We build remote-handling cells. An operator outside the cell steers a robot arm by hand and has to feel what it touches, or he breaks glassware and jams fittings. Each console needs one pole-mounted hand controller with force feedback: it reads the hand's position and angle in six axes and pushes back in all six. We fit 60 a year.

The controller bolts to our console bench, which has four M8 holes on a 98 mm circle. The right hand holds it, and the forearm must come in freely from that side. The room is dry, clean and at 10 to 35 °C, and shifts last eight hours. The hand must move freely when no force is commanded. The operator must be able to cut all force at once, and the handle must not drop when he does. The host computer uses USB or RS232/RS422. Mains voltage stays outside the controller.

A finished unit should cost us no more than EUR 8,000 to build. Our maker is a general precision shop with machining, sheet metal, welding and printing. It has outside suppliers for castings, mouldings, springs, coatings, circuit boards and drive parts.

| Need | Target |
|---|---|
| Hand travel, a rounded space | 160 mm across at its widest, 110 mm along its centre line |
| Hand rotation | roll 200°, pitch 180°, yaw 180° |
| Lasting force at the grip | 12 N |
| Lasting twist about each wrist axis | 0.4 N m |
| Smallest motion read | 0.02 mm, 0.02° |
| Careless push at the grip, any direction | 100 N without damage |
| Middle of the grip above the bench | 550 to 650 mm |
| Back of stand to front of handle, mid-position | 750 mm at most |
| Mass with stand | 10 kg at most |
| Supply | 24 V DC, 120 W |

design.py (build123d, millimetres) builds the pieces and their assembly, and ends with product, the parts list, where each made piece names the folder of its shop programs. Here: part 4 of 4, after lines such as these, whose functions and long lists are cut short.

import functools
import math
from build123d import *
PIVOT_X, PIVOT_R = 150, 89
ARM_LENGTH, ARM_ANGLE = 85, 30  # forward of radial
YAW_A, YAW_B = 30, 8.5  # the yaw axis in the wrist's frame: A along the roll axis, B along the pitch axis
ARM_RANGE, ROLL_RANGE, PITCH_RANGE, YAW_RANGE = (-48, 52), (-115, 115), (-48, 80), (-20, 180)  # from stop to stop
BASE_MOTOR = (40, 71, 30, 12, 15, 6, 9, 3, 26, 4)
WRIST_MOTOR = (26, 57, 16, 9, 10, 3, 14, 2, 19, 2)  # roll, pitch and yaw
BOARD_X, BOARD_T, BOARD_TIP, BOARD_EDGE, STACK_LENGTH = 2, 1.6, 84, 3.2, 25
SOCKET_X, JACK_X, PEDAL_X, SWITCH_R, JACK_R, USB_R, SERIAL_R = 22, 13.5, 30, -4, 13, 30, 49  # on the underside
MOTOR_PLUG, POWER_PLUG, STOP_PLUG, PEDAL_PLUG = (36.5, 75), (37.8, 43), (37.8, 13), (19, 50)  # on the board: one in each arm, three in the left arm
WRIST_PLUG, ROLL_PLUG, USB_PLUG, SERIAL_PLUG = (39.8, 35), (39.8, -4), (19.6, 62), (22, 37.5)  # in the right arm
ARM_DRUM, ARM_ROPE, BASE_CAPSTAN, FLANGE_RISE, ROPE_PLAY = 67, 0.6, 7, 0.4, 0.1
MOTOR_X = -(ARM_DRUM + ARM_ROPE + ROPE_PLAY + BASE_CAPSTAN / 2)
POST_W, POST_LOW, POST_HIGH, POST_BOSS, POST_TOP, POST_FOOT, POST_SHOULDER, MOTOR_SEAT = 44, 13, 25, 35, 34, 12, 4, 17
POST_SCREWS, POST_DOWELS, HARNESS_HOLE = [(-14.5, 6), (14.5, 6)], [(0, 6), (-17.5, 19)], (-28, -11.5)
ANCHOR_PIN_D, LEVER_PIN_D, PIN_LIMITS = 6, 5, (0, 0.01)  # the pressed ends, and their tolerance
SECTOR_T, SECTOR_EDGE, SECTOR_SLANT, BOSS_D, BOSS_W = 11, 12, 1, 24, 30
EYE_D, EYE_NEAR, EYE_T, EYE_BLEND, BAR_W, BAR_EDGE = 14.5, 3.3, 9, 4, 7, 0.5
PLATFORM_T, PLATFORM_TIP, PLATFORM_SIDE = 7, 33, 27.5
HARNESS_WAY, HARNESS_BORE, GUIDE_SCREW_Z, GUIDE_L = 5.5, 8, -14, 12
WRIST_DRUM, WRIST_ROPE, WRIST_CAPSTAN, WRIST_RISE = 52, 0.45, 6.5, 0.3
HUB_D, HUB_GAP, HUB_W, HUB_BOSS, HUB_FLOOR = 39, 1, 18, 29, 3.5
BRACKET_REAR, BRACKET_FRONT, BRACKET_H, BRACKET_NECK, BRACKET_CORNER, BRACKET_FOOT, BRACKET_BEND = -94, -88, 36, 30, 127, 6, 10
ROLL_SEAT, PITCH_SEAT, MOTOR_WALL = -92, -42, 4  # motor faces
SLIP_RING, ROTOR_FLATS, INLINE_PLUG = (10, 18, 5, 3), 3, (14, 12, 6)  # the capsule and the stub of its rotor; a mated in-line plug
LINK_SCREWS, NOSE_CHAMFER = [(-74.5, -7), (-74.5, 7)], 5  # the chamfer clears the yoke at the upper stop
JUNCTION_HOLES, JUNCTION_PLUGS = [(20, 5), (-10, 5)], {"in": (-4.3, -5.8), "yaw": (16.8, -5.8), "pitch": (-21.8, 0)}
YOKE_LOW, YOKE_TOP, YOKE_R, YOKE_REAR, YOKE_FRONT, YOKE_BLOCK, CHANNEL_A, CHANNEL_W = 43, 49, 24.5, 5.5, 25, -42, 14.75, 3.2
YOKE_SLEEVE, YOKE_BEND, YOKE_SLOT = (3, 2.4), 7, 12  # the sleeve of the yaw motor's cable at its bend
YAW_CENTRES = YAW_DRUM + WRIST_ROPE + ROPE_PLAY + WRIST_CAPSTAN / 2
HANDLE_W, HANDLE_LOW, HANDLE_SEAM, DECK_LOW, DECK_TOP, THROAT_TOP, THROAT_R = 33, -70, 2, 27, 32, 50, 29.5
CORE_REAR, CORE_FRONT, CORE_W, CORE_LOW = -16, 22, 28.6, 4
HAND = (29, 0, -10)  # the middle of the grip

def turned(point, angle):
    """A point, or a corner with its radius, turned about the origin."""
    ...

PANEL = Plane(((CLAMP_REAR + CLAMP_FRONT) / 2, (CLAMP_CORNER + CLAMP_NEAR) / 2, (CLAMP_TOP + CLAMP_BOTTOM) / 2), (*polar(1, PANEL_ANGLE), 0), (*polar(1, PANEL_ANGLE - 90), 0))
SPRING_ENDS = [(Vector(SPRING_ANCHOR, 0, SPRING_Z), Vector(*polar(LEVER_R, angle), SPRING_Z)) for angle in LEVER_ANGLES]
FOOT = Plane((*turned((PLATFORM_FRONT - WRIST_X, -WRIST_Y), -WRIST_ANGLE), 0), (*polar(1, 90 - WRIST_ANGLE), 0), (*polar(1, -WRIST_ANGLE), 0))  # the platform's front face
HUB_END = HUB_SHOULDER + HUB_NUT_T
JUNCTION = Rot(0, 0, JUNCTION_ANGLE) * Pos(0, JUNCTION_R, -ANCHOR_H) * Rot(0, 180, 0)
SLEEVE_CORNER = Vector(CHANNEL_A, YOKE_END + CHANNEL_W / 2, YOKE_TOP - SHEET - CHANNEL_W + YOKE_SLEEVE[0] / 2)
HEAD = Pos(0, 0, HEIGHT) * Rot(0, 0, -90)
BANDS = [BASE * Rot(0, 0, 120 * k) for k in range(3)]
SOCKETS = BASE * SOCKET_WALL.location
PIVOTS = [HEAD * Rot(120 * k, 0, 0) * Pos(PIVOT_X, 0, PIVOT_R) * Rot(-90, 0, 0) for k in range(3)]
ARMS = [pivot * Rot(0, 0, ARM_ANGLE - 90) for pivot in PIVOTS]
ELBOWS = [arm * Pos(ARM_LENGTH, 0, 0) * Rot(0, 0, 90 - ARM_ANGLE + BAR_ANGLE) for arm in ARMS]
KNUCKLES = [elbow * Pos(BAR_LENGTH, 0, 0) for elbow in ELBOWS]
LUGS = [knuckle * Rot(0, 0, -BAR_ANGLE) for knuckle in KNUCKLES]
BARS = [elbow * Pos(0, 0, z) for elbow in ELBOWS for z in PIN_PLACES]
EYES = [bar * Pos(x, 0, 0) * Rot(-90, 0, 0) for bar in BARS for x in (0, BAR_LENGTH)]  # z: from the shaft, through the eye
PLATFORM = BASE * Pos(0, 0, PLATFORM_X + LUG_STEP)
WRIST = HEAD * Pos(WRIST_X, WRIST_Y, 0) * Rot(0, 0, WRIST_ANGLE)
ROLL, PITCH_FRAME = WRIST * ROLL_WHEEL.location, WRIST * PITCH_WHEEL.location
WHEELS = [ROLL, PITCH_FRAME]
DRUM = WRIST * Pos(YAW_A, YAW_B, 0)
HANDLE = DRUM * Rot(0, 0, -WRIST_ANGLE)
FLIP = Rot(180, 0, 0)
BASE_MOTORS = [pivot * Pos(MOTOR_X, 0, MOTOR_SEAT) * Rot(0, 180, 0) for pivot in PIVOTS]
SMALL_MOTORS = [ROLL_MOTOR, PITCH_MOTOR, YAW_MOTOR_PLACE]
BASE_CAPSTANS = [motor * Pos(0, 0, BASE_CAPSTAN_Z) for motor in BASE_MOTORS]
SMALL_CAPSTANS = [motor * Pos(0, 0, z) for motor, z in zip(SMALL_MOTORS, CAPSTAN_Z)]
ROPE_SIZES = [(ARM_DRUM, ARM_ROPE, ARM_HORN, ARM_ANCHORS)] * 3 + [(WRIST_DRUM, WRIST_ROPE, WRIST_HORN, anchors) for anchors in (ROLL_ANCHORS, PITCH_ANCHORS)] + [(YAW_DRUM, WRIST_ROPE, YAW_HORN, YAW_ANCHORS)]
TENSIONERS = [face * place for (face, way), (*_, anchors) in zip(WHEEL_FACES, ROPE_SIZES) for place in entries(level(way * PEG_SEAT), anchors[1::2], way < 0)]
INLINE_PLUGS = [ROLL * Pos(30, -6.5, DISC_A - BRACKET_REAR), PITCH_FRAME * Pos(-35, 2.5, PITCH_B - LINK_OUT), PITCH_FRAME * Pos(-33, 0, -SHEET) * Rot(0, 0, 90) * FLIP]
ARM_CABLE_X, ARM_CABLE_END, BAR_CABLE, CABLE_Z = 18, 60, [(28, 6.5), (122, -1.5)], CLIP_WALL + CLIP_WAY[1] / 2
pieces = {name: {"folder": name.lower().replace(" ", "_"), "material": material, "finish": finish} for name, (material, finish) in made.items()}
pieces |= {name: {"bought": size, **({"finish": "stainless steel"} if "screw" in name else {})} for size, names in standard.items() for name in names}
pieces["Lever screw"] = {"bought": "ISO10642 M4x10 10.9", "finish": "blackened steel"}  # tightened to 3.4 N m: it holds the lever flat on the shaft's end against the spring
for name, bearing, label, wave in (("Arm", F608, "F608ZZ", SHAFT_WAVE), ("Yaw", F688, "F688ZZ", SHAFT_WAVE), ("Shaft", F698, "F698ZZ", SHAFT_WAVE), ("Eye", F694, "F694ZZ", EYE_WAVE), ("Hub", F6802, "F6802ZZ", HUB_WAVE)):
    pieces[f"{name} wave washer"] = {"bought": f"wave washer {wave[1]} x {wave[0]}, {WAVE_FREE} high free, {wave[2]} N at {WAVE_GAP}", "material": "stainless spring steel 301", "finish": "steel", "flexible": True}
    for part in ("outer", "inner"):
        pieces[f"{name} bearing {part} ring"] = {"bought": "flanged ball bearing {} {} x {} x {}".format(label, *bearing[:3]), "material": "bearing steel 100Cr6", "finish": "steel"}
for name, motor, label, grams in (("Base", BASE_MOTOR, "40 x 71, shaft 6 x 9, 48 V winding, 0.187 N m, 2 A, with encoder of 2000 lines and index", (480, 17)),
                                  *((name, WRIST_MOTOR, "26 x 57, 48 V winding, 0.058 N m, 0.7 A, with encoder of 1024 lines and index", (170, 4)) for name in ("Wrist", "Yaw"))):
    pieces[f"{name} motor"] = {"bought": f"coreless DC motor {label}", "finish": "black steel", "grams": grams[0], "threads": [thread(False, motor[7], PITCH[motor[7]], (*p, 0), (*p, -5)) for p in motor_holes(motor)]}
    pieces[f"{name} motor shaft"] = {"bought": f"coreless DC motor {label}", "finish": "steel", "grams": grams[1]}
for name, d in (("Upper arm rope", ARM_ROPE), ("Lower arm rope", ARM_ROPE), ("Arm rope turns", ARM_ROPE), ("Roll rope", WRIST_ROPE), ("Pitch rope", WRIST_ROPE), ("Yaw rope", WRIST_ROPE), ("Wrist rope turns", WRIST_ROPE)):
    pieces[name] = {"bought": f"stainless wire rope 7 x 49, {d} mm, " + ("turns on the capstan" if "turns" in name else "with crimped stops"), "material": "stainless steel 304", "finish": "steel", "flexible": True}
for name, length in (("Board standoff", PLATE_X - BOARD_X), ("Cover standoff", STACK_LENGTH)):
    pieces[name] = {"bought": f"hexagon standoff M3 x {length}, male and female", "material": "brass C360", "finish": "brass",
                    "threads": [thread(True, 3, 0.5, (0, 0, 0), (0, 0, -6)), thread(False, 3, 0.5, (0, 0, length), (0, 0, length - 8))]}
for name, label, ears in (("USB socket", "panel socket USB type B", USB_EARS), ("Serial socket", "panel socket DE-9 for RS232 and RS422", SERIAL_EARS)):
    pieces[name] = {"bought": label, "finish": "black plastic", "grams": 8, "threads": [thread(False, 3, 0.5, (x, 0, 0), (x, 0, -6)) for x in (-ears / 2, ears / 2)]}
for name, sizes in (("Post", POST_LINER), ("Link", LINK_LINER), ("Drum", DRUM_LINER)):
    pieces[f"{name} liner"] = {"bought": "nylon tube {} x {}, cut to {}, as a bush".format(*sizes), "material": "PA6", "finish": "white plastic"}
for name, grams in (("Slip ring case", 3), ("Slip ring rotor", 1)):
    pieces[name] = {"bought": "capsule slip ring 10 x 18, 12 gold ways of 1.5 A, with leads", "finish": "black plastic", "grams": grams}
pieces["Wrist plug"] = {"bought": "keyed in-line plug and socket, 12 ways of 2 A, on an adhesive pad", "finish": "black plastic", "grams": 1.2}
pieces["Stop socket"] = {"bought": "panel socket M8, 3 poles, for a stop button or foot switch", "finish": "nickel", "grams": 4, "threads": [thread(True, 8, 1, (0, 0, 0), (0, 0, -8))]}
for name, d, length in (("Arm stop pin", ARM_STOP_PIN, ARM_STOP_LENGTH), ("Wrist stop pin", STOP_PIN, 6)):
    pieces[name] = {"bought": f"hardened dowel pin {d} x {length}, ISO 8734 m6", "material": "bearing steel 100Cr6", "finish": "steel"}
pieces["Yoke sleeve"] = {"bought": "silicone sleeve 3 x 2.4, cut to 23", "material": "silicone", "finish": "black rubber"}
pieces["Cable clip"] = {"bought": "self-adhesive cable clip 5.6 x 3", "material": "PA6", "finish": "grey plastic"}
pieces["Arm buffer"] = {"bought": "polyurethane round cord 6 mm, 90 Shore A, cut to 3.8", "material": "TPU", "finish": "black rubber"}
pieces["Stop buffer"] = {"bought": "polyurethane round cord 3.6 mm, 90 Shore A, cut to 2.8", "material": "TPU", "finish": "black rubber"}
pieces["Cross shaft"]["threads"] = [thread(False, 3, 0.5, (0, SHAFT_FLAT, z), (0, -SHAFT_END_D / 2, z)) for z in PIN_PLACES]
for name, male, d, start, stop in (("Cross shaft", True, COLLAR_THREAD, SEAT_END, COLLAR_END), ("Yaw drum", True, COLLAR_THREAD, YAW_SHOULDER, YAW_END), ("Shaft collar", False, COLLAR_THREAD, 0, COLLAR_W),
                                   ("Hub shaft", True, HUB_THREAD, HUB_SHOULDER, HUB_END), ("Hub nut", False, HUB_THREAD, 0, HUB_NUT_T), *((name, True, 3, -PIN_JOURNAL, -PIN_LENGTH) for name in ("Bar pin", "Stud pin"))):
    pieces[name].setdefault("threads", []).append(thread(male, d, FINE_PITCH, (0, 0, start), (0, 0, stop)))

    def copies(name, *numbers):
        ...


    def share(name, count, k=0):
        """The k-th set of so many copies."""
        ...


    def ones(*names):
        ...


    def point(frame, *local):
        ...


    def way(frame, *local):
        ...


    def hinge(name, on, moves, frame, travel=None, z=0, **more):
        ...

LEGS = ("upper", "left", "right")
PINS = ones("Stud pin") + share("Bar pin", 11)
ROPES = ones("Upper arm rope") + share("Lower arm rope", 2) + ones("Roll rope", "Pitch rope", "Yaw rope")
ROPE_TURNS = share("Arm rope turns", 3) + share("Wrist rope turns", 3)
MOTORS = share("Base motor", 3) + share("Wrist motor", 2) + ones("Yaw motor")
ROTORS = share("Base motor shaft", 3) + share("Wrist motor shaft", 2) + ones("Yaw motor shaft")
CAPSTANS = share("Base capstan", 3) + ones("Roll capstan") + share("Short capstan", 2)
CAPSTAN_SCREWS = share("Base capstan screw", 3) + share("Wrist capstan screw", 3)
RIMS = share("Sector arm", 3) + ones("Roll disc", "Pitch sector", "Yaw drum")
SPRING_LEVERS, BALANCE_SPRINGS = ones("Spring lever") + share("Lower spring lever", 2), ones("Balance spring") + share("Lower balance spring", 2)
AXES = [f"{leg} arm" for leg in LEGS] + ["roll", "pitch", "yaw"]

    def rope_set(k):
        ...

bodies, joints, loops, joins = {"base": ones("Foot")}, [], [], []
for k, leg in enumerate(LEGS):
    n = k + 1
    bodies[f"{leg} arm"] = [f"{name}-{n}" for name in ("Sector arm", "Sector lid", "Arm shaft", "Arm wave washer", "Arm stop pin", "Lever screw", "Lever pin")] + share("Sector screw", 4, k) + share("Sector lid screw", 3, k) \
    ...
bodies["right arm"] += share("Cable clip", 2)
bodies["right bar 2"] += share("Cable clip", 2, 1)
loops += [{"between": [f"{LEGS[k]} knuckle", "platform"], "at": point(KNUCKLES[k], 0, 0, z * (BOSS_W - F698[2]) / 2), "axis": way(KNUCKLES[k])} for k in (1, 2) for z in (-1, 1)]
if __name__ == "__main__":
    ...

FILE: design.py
    bodies["platform"] = ones("Platform plate", "Homing pin", "Homing pin screw", "Harness guide", "Guide screw", "Wrist bracket", "Wrist motor", "Roll cover", "Capstan hood", "Hub cap", "Slip ring rotor", "Wrist plug") \
        + share("Platform lug", 3) + share("Lug screw", 6) + share("Shaft bearing outer ring", 6, 1) + share("Wrist screw", 4) + share("Wrist dowel", 2) + share("Hub bearing outer ring", 2) + share("Stop buffer", 2) \
        + share("Wrist motor screw", 2) + share("Roll cover screw", 2) + share("Hood screw", 2)
    bodies["roll link"] = ones("Roll disc", "Hub shaft", "Slip ring case", "Link liner", "Hub wave washer", "Hub nut", "Wrist stop pin", "Junction board", "Disc lid", "Motor tunnel", "Elbow link", "Link cover") \
        + ["Wrist motor-2", "Hub cap-2", "Slip ring rotor-2", "Wrist plug-2"] + share("Hub screw", 4) \
        + share("Hub bearing inner ring", 2) + share("Hub bearing outer ring", 2, 1) + share("Stop buffer", 2, 1) + share("Wrist motor screw", 2, 1) + share("Junction screw", 2) + share("Disc lid screw", 4) \
        + share("Tunnel screw", 2) + share("Link screw", 2) + share("Link cover screw", 2) + rope_set(3)
    bodies["pitch link"] = ones("Pitch sector", "Pitch lid", "Yaw yoke", "Yoke sleeve", "Yoke lid", "Yoke lid screw", "Yaw drum", "Drum liner", "Yaw wave washer") \
        + ["Hub shaft-2", "Slip ring case-2", "Hub wave washer-2", "Hub nut-2", "Wrist plug-3", "Shaft collar-7"] + copies("Wrist stop pin", 2, 3) \
        + share("Hub screw", 4, 1) + share("Hub bearing inner ring", 2, 1) + share("Pitch lid screw", 3) + share("Yoke screw", 2) + share("Drum screw", 3) + share("Yaw bearing inner ring", 2) + rope_set(4) + rope_set(5)
    bodies["handle"] = ones("Handle frame", "Yaw motor", "Handle head", "Handle back", "Handle body", "Handle cap") + share("Yaw bearing outer ring", 2) + share("Stop buffer", 2, 2) + share("Yaw motor screw", 2) \
        + share("Handle screw", 8) + share("Body screw", 4)
    # The lower pitch stop acts before the handle can meet the roll disc, however it is yawed.
    # Yawed past 135 and pitched up past 58, the handle's head can reach the motor tunnel; the controller keeps it out of that corner.
    joints += [hinge("platform", "upper knuckle", "platform", KNUCKLES[0]), hinge("roll", "platform", "roll link", ROLL, ROLL_RANGE, HUB_GAP + HUB_W / 2),
               hinge("pitch", "roll link", "pitch link", PITCH_FRAME, PITCH_RANGE, HUB_GAP + HUB_W / 2), hinge("yaw", "pitch link", "handle", HANDLE, YAW_RANGE, (CORE_LOW + DECK_TOP) / 2)]

    # Torque at a joint: the motor's lasting torque, or that at its driver's current limit, times the rope's ratio.
    # The encoders are incremental. At power-on each axis is brought to a stop (pitch to the upper one); the first index pulse from there is its zero, so the buffer's give does not count.
    couples, drives = [], []
    for k, (axis, carrier, frame) in enumerate(zip(AXES, ["base"] * 3 + ["platform", "roll link", "handle"], BASE_CAPSTANS + SMALL_CAPSTANS)):
        (drum, rope, *_), capstan_d = ROPE_SIZES[k], BASE_CAPSTAN if k < 3 else WRIST_CAPSTAN
        ratio, (lasting, peak, speed) = (2 * drum + rope) / (capstan_d + rope), ([(0.187, 0.33, 400)] * 3 + [(0.058, 0.128, 600)] * 3)[k]
        bodies[f"{axis} rotor"] = [ROTORS[k], CAPSTANS[k], CAPSTAN_SCREWS[k], ROPE_TURNS[k]]
        joints.append(hinge(f"{axis} rotor", carrier, f"{axis} rotor", frame * FLIP if k in (0, 1, 2, 3, 5) else frame))
        couples.append({"follows": f"{axis} rotor", "drive": axis, "between": [CAPSTANS[k], RIMS[k]], "belt": ROPES[k], "crossed": True})
        drives.append({"joint": axis, "by": [MOTORS[k], ROTORS[k]], "rated": round(lasting * ratio, 2), "peak": round(peak * ratio, 2), "speed": speed, "brake": False})
        joins += [[ROPE_TURNS[k], CAPSTANS[k], "linked"], *([ROPES[k], peg, "linked"] for peg in share("Rope tensioner", 2, k))]

    def fixed(how, names, hosts):
        """Joins each copy to its host; the hosts share the copies evenly."""
        return [[name, hosts[i * len(hosts) // len(names)], how] for i, name in enumerate(names)]

    # Light strips, grilles and oval caps snap in over the covers' screws, and are lifted at their notches.
    # Set screws, bar pins, bearing nuts and the screws of moving links get thread-locker, capstans and stop pins retaining compound; neither is listed
    HUBS = ones("Wrist bracket", "Elbow link")
    joins += fixed("press", share("Arm bearing outer ring", 6), share("Post", 3)) + fixed("press", share("Shaft bearing outer ring", 12), share("Sector arm", 3) + share("Platform lug", 3)) \
        + fixed("press", share("Eye bearing outer ring", 24), share("Cranked bar", 6)) + fixed("press", share("Hub bearing outer ring", 4), HUBS) + fixed("press", share("Yaw bearing outer ring", 2), ones("Handle frame")) \
        + fixed("press", share("Block dowel", 2), ones("Clamp block")) + fixed("press", share("Post dowel", 6), share("Post", 3)) + fixed("press", share("Wrist dowel", 2), ones("Wrist bracket")) \
        + fixed("press", share("Arm stop pin", 3) + share("Wrist stop pin", 3), RIMS) + fixed("glue", share("Arm buffer", 6), share("Post", 3)) + fixed("glue", share("Cable clip", 4), ["Sector arm-3", "Cranked bar-6"]) \
        + fixed("glue", share("Stop buffer", 6), HUBS + ones("Handle frame")) + fixed("press", share("Shell insert", 6), ones("Base shell")) + fixed("press", share("Eye spacer", 12), PINS) \
        + fixed("snap", share("Light strip", 3), ones("Rear cover")) + fixed("snap", share("Pod grille", 3), share("Pod crown", 3)) + fixed("snap", share("Oval cap", 3), share("Oval housing", 3)) \
        + fixed("glue", share("Hub cap", 2), ones("Roll cover", "Link cover")) + fixed("glue", ones("Pole cap", "Clamp panel", "Handle cap"), ones("Pole", "Clamp block", "Handle head")) \
        + fixed("glue", share("Slip ring case", 2) + ones("Post liner", "Link liner", "Drum liner", "Yoke sleeve"), share("Hub shaft", 2) + ["Post-3", "Elbow link-1", "Yaw drum-1", "Yaw yoke-1"]) \
        + fixed("glue", share("Wrist plug", 3), HUBS + ones("Pitch sector")) + fixed("press", share("Anchor pin", 3) + share("Lever pin", 3), share("Post", 3) + SPRING_LEVERS) \
        + fixed("clamp", share("Clamp cap", 2) + ones("Clamp block", "Foot"), ones("Pole")) + [["Force stop switch-1", "Base shell-1", "snap"]]

    # ------------------------------------------------------------ order of assembly
    # The cables have no steps: each is drawn through its liners, its contacts go into their plug, and it is plugged in before the cover over that plug goes on
    # The harness comes with the wrist, and is led back to the board before the crowns and the rear cover go on; the handle's lead is plugged in under the pitch lid.
    def put(names, frame=None, local=(0, 0, 1), travel=30):
        return {"put": names if isinstance(names, list) else [names], **({"from": way(frame, *local), "travel": travel} if frame else {})}

    def moved(name, frame, *moves):
        return {"put": [name], "path": [way(frame, *move) for move in moves]}

    def group(name, steps, frame, local=(0, 0, 1), travel=60):
        return [{"group": name, "steps": steps}, put(f"@{name}", frame, local, travel)]

    X, Y, Z, BACK, AWAY, UNDER = (1, 0, 0), (0, 1, 0), (0, 0, 1), (-1, 0, 0), (0, -1, 0), (0, 0, -1)

    def bearings(name, k, frame):
        return [put([f"{name} bearing {part} ring-{2 * k + j + 1}" for part in ("outer", "inner")], frame, local, 8) for j, local in enumerate((Z, UNDER))]

    def motor_unit(k):
        frame = (BASE_MOTORS + SMALL_MOTORS)[k]
        return group(f"{AXES[k]} motor", [put([MOTORS[k], ROTORS[k]]), put(CAPSTANS[k], frame, Z, 25), put(CAPSTAN_SCREWS[k], frame, X, 8)], frame, UNDER, 40)

    def roping(k):
        peg = TENSIONERS[2 * k]
        return [put(share("Rope tensioner", 2, k), peg, Z, 12), put(share("Anchor screw", 2, k), peg, Z, 12), {"put": [ROPE_TURNS[k]], "in_place": "wound"}, {"put": [ROPES[k]], "in_place": "wound"}]

    def cross_shaft_steps(k):
        frame = (ELBOWS + KNUCKLES)[k]
        return [*bearings("Shaft", k, frame), put(f"Cross shaft-{k + 1}", frame, UNDER, 60), put(f"Shaft wave washer-{k + 1}", frame, Z, 36), put(f"Shaft collar-{k + 1}", frame, Z, 36)]

    def crown_steps(k):
        return [moved(f"Pod crown-{k + 1}", PIVOTS[k], (0, 0, 25), (58, 0, 0), (0, 0, 25)), put(share("Pod screw", 2, k), PIVOTS[k], Z, 80), put(f"Pod grille-{k + 1}", PIVOTS[k], Z, 20)]

    def leg_steps(k):
        n, p = k + 1, PIVOTS[k]
        sector_steps = [put(f"Sector arm-{n}"), put(f"Arm stop pin-{n}", p, Z, 12), put(f"Arm shaft-{n}", p, Z, 8), put(share("Sector screw", 4, k), p, UNDER, 15), *cross_shaft_steps(k),
                        *[put(share("Cable clip", 2), p, Z, 5)] * (k == 2)]
        return [put(f"Post-{n}"), *[put("Post liner-1", p, Z, 14)] * (k == 2), put(share("Post dowel", 2, k), p, BACK, 8), put(f"Anchor pin-{n}", p, Z, 14), *bearings("Arm", k, p),
                put(share("Arm buffer", 2, k), p, UNDER, 6), *motor_unit(k), put(share("Base motor screw", 4, k), p, UNDER, 10), *group(f"{LEGS[k]} sector", sector_steps, p, UNDER, 50),
                put(f"Arm wave washer-{n}", p, Z, 8), *group(f"{LEGS[k]} lever", [put(SPRING_LEVERS[k]), put(f"Lever pin-{n}", p, Z, 8)], p, Z, 8), put(f"Lever screw-{n}", p, Z, 12), *roping(k),
                put(f"Sector lid-{n}", p, UNDER, 10), put(share("Sector lid screw", 3, k), p, UNDER, 8), put(f"Pod shell-{n}", p, Z, 95), put(BALANCE_SPRINGS[k], p, Z, 45)]

    def hub_steps(k):
        n = k + 1
        return [put(f"Hub wave washer-{n}", WHEELS[k], Z, 8), put(f"Hub nut-{n}", WHEELS[k], Z, 8), put([f"Slip ring case-{n}", f"Slip ring rotor-{n}"], WHEELS[k], Z, 26), put(f"Wrist plug-{n}", INLINE_PLUGS[k], Z, 10)]

    def bar_group(b):
        """A bar with its bearings and its two captive pins."""
        steps = [put(f"Cranked bar-{b + 1}")]
        for e in (2 * b, 2 * b + 1):
            steps += [*bearings("Eye", e, EYES[e]), *group(f"pin {e + 1}", [put(PINS[e]), put(f"Eye wave washer-{e + 1}", EYES[e], UNDER, 18)], EYES[e], Z, 18), put(f"Eye spacer-{e + 1}", EYES[e], UNDER, 8)]
        return [{"group": f"bar {b + 1}", "steps": steps}, moved(f"@bar {b + 1}", BARS[b], (0, 5.5, 0), (0, 0, 30 if b % 2 else -30))]

    handle_steps = [put("Handle frame-1"), *bearings("Yaw", 0, HANDLE), put(share("Stop buffer", 2, 2), HANDLE, Z, 6), *motor_unit(5), put(share("Yaw motor screw", 2), HANDLE, Z, 10),
                    *group("drum", [put("Yaw drum-1"), put("Drum liner-1", DRUM, UNDER, 45), put("Wrist stop pin-3", DRUM, UNDER, 6)], DRUM, Z, 40), put("Yaw wave washer-1", DRUM, UNDER, 8),
                    put("Shaft collar-7", DRUM, UNDER, 8), *roping(5), put("Yaw yoke-1", DRUM, Z, 15), put("Yoke sleeve-1", DRUM, Z, 16), put("Yoke lid-1", DRUM, Z, 5),
                    put(share("Drum screw", 3) + ones("Yoke lid screw"), DRUM, Z, 12), put("Handle back-1", HANDLE, BACK, 50), put("Handle head-1", HANDLE, X, 35), put(share("Handle screw", 4), HANDLE, AWAY, 8),
                    put(share("Handle screw", 4, 1), HANDLE, Y, 8), put("Handle body-1", HANDLE, UNDER, 50), put(share("Body screw", 4), HANDLE, UNDER, 80), put("Handle cap-1", HANDLE, Z, 5)]
    link_steps = [put("Elbow link-1"), put("Link liner-1", PITCH_FRAME, Z, 32), *bearings("Hub", 1, PITCH_FRAME), put(share("Stop buffer", 2, 1), PITCH_FRAME, UNDER, 6), *motor_unit(4),
                  put(share("Wrist motor screw", 2, 1), PITCH_FRAME, Z, 30), {"group": "pitch sector", "steps": [put("Pitch sector-1"), put("Wrist stop pin-2", PITCH_FRAME, Z, 6), put("Wrist plug-3", INLINE_PLUGS[2], Z, 10)]},
                  moved("@pitch sector", PITCH_FRAME, (0, 0, -1.9), (75, 0, 0)), put("Hub shaft-2", PITCH_FRAME, UNDER, 35), put(share("Hub screw", 4, 1), PITCH_FRAME, UNDER, 12), *hub_steps(1), *roping(4)]
    disc_steps = [put("Roll disc-1"), put("Wrist stop pin-1", ROLL, Z, 6), put("Hub shaft-1", ROLL, UNDER, 38), put(share("Hub screw", 4), ROLL, UNDER, 12), put("Junction board-1", ROLL, UNDER, 10),
                  put(share("Junction screw", 2), ROLL, UNDER, 10)]
    wrist_steps = [put("Wrist bracket-1"), put(share("Wrist dowel", 2), PLATFORM, UNDER, 8), *bearings("Hub", 0, ROLL), put(share("Stop buffer", 2), ROLL, UNDER, 6), *motor_unit(3),
                   put(share("Wrist motor screw", 2), WRIST, X, 10), *group("disc", disc_steps, ROLL, UNDER, 30), *hub_steps(0), *roping(3),
                   *group("elbow link", link_steps, WRIST, AWAY, 80), put(share("Link screw", 2), WRIST, AWAY, 46),
                   *group("disc lid", [put("Disc lid-1"), put("Motor tunnel-1", ROLL, UNDER, 5), put(share("Tunnel screw", 2), ROLL, Z, 8)], ROLL, UNDER, 30), put(share("Disc lid screw", 4), ROLL, UNDER, 8),
                   put("Capstan hood-1", WRIST, X, 30), put(share("Hood screw", 2), WRIST, BACK, 15), put("Link cover-1", WRIST, AWAY, 15), put(share("Link cover screw", 2), WRIST, UNDER, 8),
                   put("Hub cap-2", WRIST, AWAY, 5), put("Roll cover-1", WRIST, BACK, 68), put(share("Roll cover screw", 2), WRIST, UNDER, 8), put("Hub cap-1", ROLL, Z, 5)]
    platform_steps = [put("Platform plate-1")]
    for k in range(3):
        platform_steps += [*group(f"{LEGS[k]} lug", [put(f"Platform lug-{k + 1}"), *cross_shaft_steps(k + 3)], LUGS[k], AWAY, 20), put(share("Lug screw", 2, k), PLATFORM, Z, 14)]
    platform_steps += [put("Homing pin-1", PLATFORM, Z, 10), put("Homing pin screw-1", PLATFORM, Z, 10), *group("wrist", wrist_steps, PLATFORM, Z, 20), put(share("Wrist screw", 4), PLATFORM, UNDER, 14),
                       put("Harness guide-1", PLATFORM, UNDER, 16), put("Guide screw-1", PLATFORM, UNDER, 18), *bar_group(0), *bar_group(1)]
    shell_steps = [put("Base shell-1"), *[put(share("Shell insert", 2, k), PIVOTS[k], UNDER, 6) for k in range(3)], put(ones("Force stop switch", "Power jack", "Stop socket"), SOCKETS, Z, 20),
                   *[moved(name, SOCKETS, (0, 0, -11), (0, -45, 0)) for name in share("Jack nut", 2)[::-1]],
                   *[moved(name, SOCKETS, (0, 0, -3.5), (0, -45, 0)) for name in ones("USB socket", "Serial socket")], put(share("Socket screw", 4), SOCKETS, Z, 10)]
    bracket_steps = [put("Clamp block-1"), put(share("Block dowel", 2), HEAD, X, 10), put("Cranked bracket-1", HEAD, X, 10), put(share("Block screw", 2), HEAD, BACK, 60),
                     put("Clamp panel-1", HEAD * PANEL.location, Z, 5), put("Base plate-1", HEAD, BACK, 10), put(share("Face screw", 6), HEAD, X, 15)]
    order = [put("Foot-1"), put("Pole-1", HEAD, Y, 45), put("Clamp cap-2", HEAD, Y, 35), put(share("Foot screw", 4), HEAD, Y, 35), put("Pole cap-1", HEAD, Z, 15),
             *group("bracket", bracket_steps, HEAD, AWAY, 30), put("Clamp cap-1", HEAD, Y, 35), put(share("Pinch screw", 4), HEAD, Y, 35)]
    for k in range(3):
        order += [*group(f"{LEGS[k]} leg", leg_steps(k), HEAD, X, 70), put(share("Post screw", 2, k), HEAD, BACK, 22)]
    order += [*group("shell", shell_steps, HEAD, BACK, 60), put(share("Shell screw", 3), HEAD, BACK, 50), put(share("Board standoff", 6), HEAD, BACK, 50), put("Controller board-1", HEAD, BACK, 10),
              put(share("Board screw", 3) + share("Cover standoff", 3), HEAD, BACK, 10)]
    for k in range(3):
        order += [moved(f"Oval housing-{k + 1}", PIVOTS[k], (0, 0, -17.5), (0, -55, 0)), put(share("Oval screw", 2, k), PIVOTS[k], UNDER, 35), moved(f"Oval cap-{k + 1}", PIVOTS[k], (0, 0, -10.5), (0, -45, 0))]
    order += [{"group": "platform", "steps": platform_steps}, {"put": ["@platform"], "path": [way(BARS[0], 0, 5.5, 0), way(BARS[0], 14, 0, 0), way(HEAD, 100, 0, 0)]},
              *bar_group(4), *bar_group(5), put(share("Cable clip", 2, 1), BARS[5], UNDER, 5), *bar_group(2), *bar_group(3),
              *group("handle", handle_steps, WRIST, Y, 10), put(share("Yoke screw", 2), WRIST, AWAY, 18),
              moved("Pitch lid-1", PITCH_FRAME, (0, 0, -0.3), (0, -110, 0)), put(share("Pitch lid screw", 3), PITCH_FRAME, UNDER, 8), *(step for k in range(3) for step in crown_steps(k)),
              put("Rear cover-1", HEAD, BACK, 35), put(share("Rear cover screw", 3), HEAD, BACK, 20), put(share("Light strip", 3), HEAD, BACK, 15)]

    # ------------------------------------------------------------ cables
    def run(body, frame, radius, *corners):
        """Points and directions along straight lines that are joined by bends of this radius."""
        corners = [Vector(c) for c in corners]
        ways = [(b - a).normalized() for a, b in zip(corners, corners[1:])]
        marks = [(corners[0], ways[0])]
        for corner, before, after in zip(corners[1:], ways, ways[1:]):
            half = math.radians(before.get_angle(after)) / 2
            middle = corner + (after - before).normalized() * radius * (1 / math.cos(half) - 1)
            bend = [(corner - before * radius * math.tan(half), before), (middle, (before + after).normalized()), (corner + after * radius * math.tan(half), after)]
            marks += [mark for mark in bend if (mark[0] - marks[-1][0]).length > 1.5]
        marks += [(corners[-1], ways[-1])] * ((corners[-1] - marks[-1][0]).length > 1.5)
        return [[body, point(frame, *p), way(frame, *d)] for p, d in marks]

    def cable(d, *runs, colour="grey"):
        return {"d": d, "finish": f"{colour} rubber", "through": [mark for marks in runs for mark in marks]}

    def plugged(plug, lane, top):
        """From a lane behind the board into one of its plugs."""
        return [(*plug, lane), (*plug, top)]

    def in_left_arm(t, r, x):
        return (*turned((t, r), 120), x)

    ENTRY = BRACKET_REAR - 3.3  # over the heads of the hood's screws

    def wrist_pair(s, plug):
        """The two wrist cables lie side by side, s to each side of their common line, from the board to the roll cover."""
        hole_r, hole_x, lane, gap = PIVOT_R - HARNESS_HOLE[1] + 2, PIVOT_X + HARNESS_HOLE[0] - s, 41 + s, 8.6
        pod = run("base", BANDS[2], 9, *plugged(plug, -21, -8)[::-1], (lane, 104, -21), (lane, 104, 49), (92 + s, 107, 49), (92 + s, 107, 88), (91 + s, 84, 105), (68, hole_r, hole_x), (gap, hole_r, hole_x),
                  (gap, PIVOT_R - 22 - s, hole_x), (gap, PIVOT_R - 22 - s, PIVOT_X + 2))
        arm = run("right arm", ARMS[2], 9, *((x, y, SECTOR_T / 2 + CABLE_Z) for x, y in ((ARM_CABLE_X + s, 2), (ARM_CABLE_X + s, -16 + s), (38, -14 + s), (48, s), (ARM_CABLE_END, s))))
        # Slack for the whole workspace: one loop round the back of the elbow's shaft, and one bow behind the platform.
        loop = [["right arm", point(ARMS[2], ARM_LENGTH + x, y, z + s), way(ARMS[2], *along)] for x, y, z, along in ((-1, -18, 16, (1, -0.2, 0.3)), (15, 0, 22, (0, 1, 0.3)), (1, 14, 28, (-1, 0.3, 0.3)))]
        bar = run("right bar 2", BARS[5], 9, *((x, y - s, -BAR_W / 2 - CABLE_Z) for x, y in BAR_CABLE))
        bow = [["right bar 2", point(BARS[5], 142 + s, 33, -18), way(BARS[5], 0, 1, -0.3)]]
        foot = [FOOT.from_local_coords((0, s, x)) for x in (-PLATFORM_T - GUIDE_L - 6, 22.5)]
        return pod + arm + loop + bar + bow, [*foot, (ENTRY, 84, 6.2 + s)]

    def junction(name, away=0):
        """A point before one of the junction board's plugs."""
        x, y = JUNCTION_PLUGS[name]
        return tuple((JUNCTION * Pos(x - (3.5 + away) * (name == "pitch"), y - (3.5 + away) * (name != "pitch"), BOARD_T + 1.3)).position)

    def inline(k, frame, along):
        """A point on the centre line of an in-line plug, so many half lengths from its middle."""
        return tuple((frame.inverse() * INLINE_PLUGS[k] * Pos(along * INLINE_PLUG[0] / 2, 0, INLINE_PLUG[2] / 2)).position)

    def rotor_leads(k, body, s):
        """A slip ring's leads lie flat, side by side, over the hub nut and down to their plug; s: the side on which it lies."""
        top, plug = HUB_END + 1.3, inline(k, WHEELS[k], -s)
        return cable(0.8, run(body, WHEELS[k], 2.6, (0, 0, SLIP_RING[1] + SLIP_RING[3]), (0, 0, top), (s * 15.6, 0, top), (s * 15.6, 0, plug[2]), plug))

    (to_roll, roll_entry), (to_wrist, wrist_entry) = wrist_pair(-1.3, ROLL_PLUG), wrist_pair(1.3, WRIST_PLUG)
    ENCODER_Z = MOTOR_SEAT + BASE_MOTOR[1] + BASE_MOTOR[3] / 2
    # Rails: 24 V 5 A from an outside mains adapter through the jack, a 5 A fuse and a reverse-polarity transistor; from it 3.3 V 1 A (processor, encoders, current amplifiers, line drivers).
    # The 24 V line of all six bridges, of the light strips and of relays K1 to K6 runs through the force stop switch and transistor Q3. The encoders stay powered without it.
    # Q3 conducts only while the processor keeps pulsing watchdog U12 and the operator's stop button or foot switch is closed; that stands on a lead by his place and is left out, as the adapter is.
    # There are no brakes: when that line drops, the relays short all six motors, and the balance springs carry most of the wrist.
    # Each bridge is pulsed by the processor, which reads the motor's current from a shunt in its lead (amplifiers U21 to U26) and closes the loop through zero.
    # Base motors 1 to 3: bridges U1 to U3 (3.6 A) and encoder inputs 1 to 3 (A, B, index), each by one seven-core cable of 3.2 mm with shielded encoder cores to plug J1, J2 or J3.
    # Roll motor: bridge U4 (1.5 A) and encoder input 4, by the seven-core cable of 2.2 mm from plug J4.
    # Pitch and yaw motors: bridges U5 and U6 (1.5 A) and encoder inputs 5 and 6, by the twelve-core cable of 2.6 mm from plug J5 and the roll slip ring to the junction board.
    # From there a seven-core cable goes to the pitch motor, and one through the pitch slip ring to the yaw motor. In-line plugs part harness, roll stage, pitch stage and handle.
    # Jack to J6, force stop switch to J7, USB socket to J8, serial socket (RS232 and RS422) to J9, stop socket to J11.
    # Only J1 to J3 are alike, and they have one pin-out; the other plugs of each board differ in series or in their number of ways.
    cables = [cable(3.2, run("base", band, 11, (ENCODER_Z, PIVOT_R, PIVOT_X + MOTOR_X - 16.5), (ENCODER_Z, PIVOT_R, 49), (MOTOR_PLUG[0], 100, 49), (MOTOR_PLUG[0], 100, -23), *plugged(MOTOR_PLUG, -23, -10))) for band in BANDS]
    leads = ((34, JACK_R, JACK_X, 25, 40.2, -18, POWER_PLUG, ("red", "black")), (30, SWITCH_R, SOCKET_X, 22, 32.5, -21, STOP_PLUG, ("red", "red")), (34, JACK_R, PEDAL_X, 25, 27.5, -18, PEDAL_PLUG, ("yellow", "yellow")))
    cables += [cable(1.8, run("base", BANDS[1], 6.5, *(in_left_arm(*corner, x + 1.5 * s) for corner in ((start, r), (t, r), (t, -48))), (lane + s, 62, 12), (lane + s, 95, 12), (lane + s, 95, behind),
                              *plugged((plug[0] + s, plug[1]), behind, -10)), colour=colour)
               for start, r, x, t, lane, behind, plug, colours in leads for s, colour in zip((-1, 1), colours)]
    cables += [cable(2.5, run("base", BANDS[2], 8.5, (start, r, SOCKET_X), (t, r, SOCKET_X), (lane, 72, 12), (lane, 95, 12), (lane, 95, -21), *plugged(plug, -21, -8)))
               for start, r, t, lane, plug in ((26.5, USB_R, 17.5, 28, USB_PLUG), (32.5, SERIAL_R, 23, 31, SERIAL_PLUG))]
    cables += [
        cable(2.2, to_roll, run("platform", WRIST, 7.5, *roll_entry, (ENTRY, 69.8, 4.9), (ROLL_SEAT - WRIST_MOTOR[1] + 10, 69.8, 4.9), (ROLL_SEAT - WRIST_MOTOR[1] - 6, 69.8, 3), (ROLL_SEAT - WRIST_MOTOR[1] - 6.5, 62, 3))),
        cable(2.6, to_wrist, run("platform", WRIST, 8.5, *wrist_entry, *((ENTRY, b, z) for b, z in ((72, 7.5), (61.5, 14.4), (50, 14.4))), inline(0, WRIST, 1.5), inline(0, WRIST, 1))),
        rotor_leads(0, "platform", 1),
        cable(2.6, run("roll link", ROLL, 8.5, (0, 0, 0), (0, 0, -11.5), junction("in"))),
        cable(2.2, run("roll link", ROLL, 7, junction("pitch"), junction("pitch", 7), (42, 0, -8.5), (19.5, 0, -8.5), (19.5, 0, -16.6))),
        cable(2.2, run("roll link", ROLL, 7, junction("yaw"), (-9, 15, -10.5), (-20, 0, -7.8), (-40, 0, -7.8)),
              run("roll link", PITCH_FRAME, 7, (LINK_SCREWS[0][0], 0, -10), (LINK_SCREWS[0][0], 0, 16.5), (-60, 0, 16.5), inline(1, PITCH_FRAME, -1.8), inline(1, PITCH_FRAME, -1))),
        rotor_leads(1, "roll link", -1),
        cable(2.2, run("pitch link", PITCH_FRAME, 7, (0, 0, 0), (0, 0, -7.8), (0, -18, -7.8), inline(2, PITCH_FRAME, -2.6), inline(2, PITCH_FRAME, -1))),
        cable(2.2, run("pitch link", PITCH_FRAME, 7, inline(2, PITCH_FRAME, 1), inline(2, PITCH_FRAME, 2.5), (CHANNEL_A, 17.5, -7.6), (CHANNEL_A, 31, -7.6)),
              run("pitch link", WRIST, YOKE_BEND, SLEEVE_CORNER - (0, 0, 10), SLEEVE_CORNER, (CHANNEL_A, -32, SLEEVE_CORNER.Z), (CHANNEL_A, -14, 46.3), (CHANNEL_A + 1.5, -5.2, 46.3), (YAW_A + 0.2, YAW_B + 0.2, 46.3),
                  (YAW_A + 0.2, YAW_B + 0.2, 0)),
              run("handle", HANDLE, 7.5, (0, 0, -22), (0, 0, DECK_LOW - WRIST_MOTOR[1] - 4.5), (9.6 - YAW_CENTRES, 0, DECK_LOW - WRIST_MOTOR[1] - 4.5))),
    ]

    def pose(upper, left, right, roll=0, pitch=0, yaw=0):
        return {"move": dict(zip(AXES, (upper, left, right, roll, pitch, yaw))), "seconds": 1}

    product = {
        "name": "Pole-mounted six-axis haptic master robot (force-feedback delta hand controller)",
        "yearly": 60,
        "pieces": pieces, "bodies": bodies, "joins": joins, "joints": joints, "loops": loops, "couples": couples, "drives": drives,
        "springs": [{"copy": copy, "from": ["base", point(pivot, *anchor)], "to": [f"{leg} arm", point(pivot, *hook)]} for copy, leg, pivot, (anchor, hook) in zip(BALANCE_SPRINGS, LEGS, PIVOTS, SPRING_ENDS)],
        "tools": [{"on": "Handle body-1", "at": point(HANDLE, *HAND), "payload_kg": 1.2}],  # it carries nothing: this is the rated force of 12 N at the handle, as a weight
        "tolerances": {name: {"features": [{"at": [0, 0, -d], "d": d, "size": list(PIN_LIMITS)}]} for name, d in (("Anchor pin", ANCHOR_PIN_D), ("Lever pin", LEVER_PIN_D))},
        "cables": cables, "order": order,
        "show": [pose(30, 30, 30, 0, 20, 30), pose(-25, 15, 15, 60, 0, 60), pose(10, -22, 22, -60, -25, 100), pose(25, 15, -20, 0, 40, 20), pose(-25, -25, -25, 30, 0, 0), pose(0, 0, 0)],
        "stands": False, "mounted": ["Foot-1"],
        "spec": {"grams": 7500, "volts": 24, "watts": 120,
                 "loads": [{"on": "Handle body-1", "newtons": 100, "way": list(direction), "at": point(HANDLE, *HAND)} for direction in (X, AWAY, UNDER)]},  # a hand's full force
    }
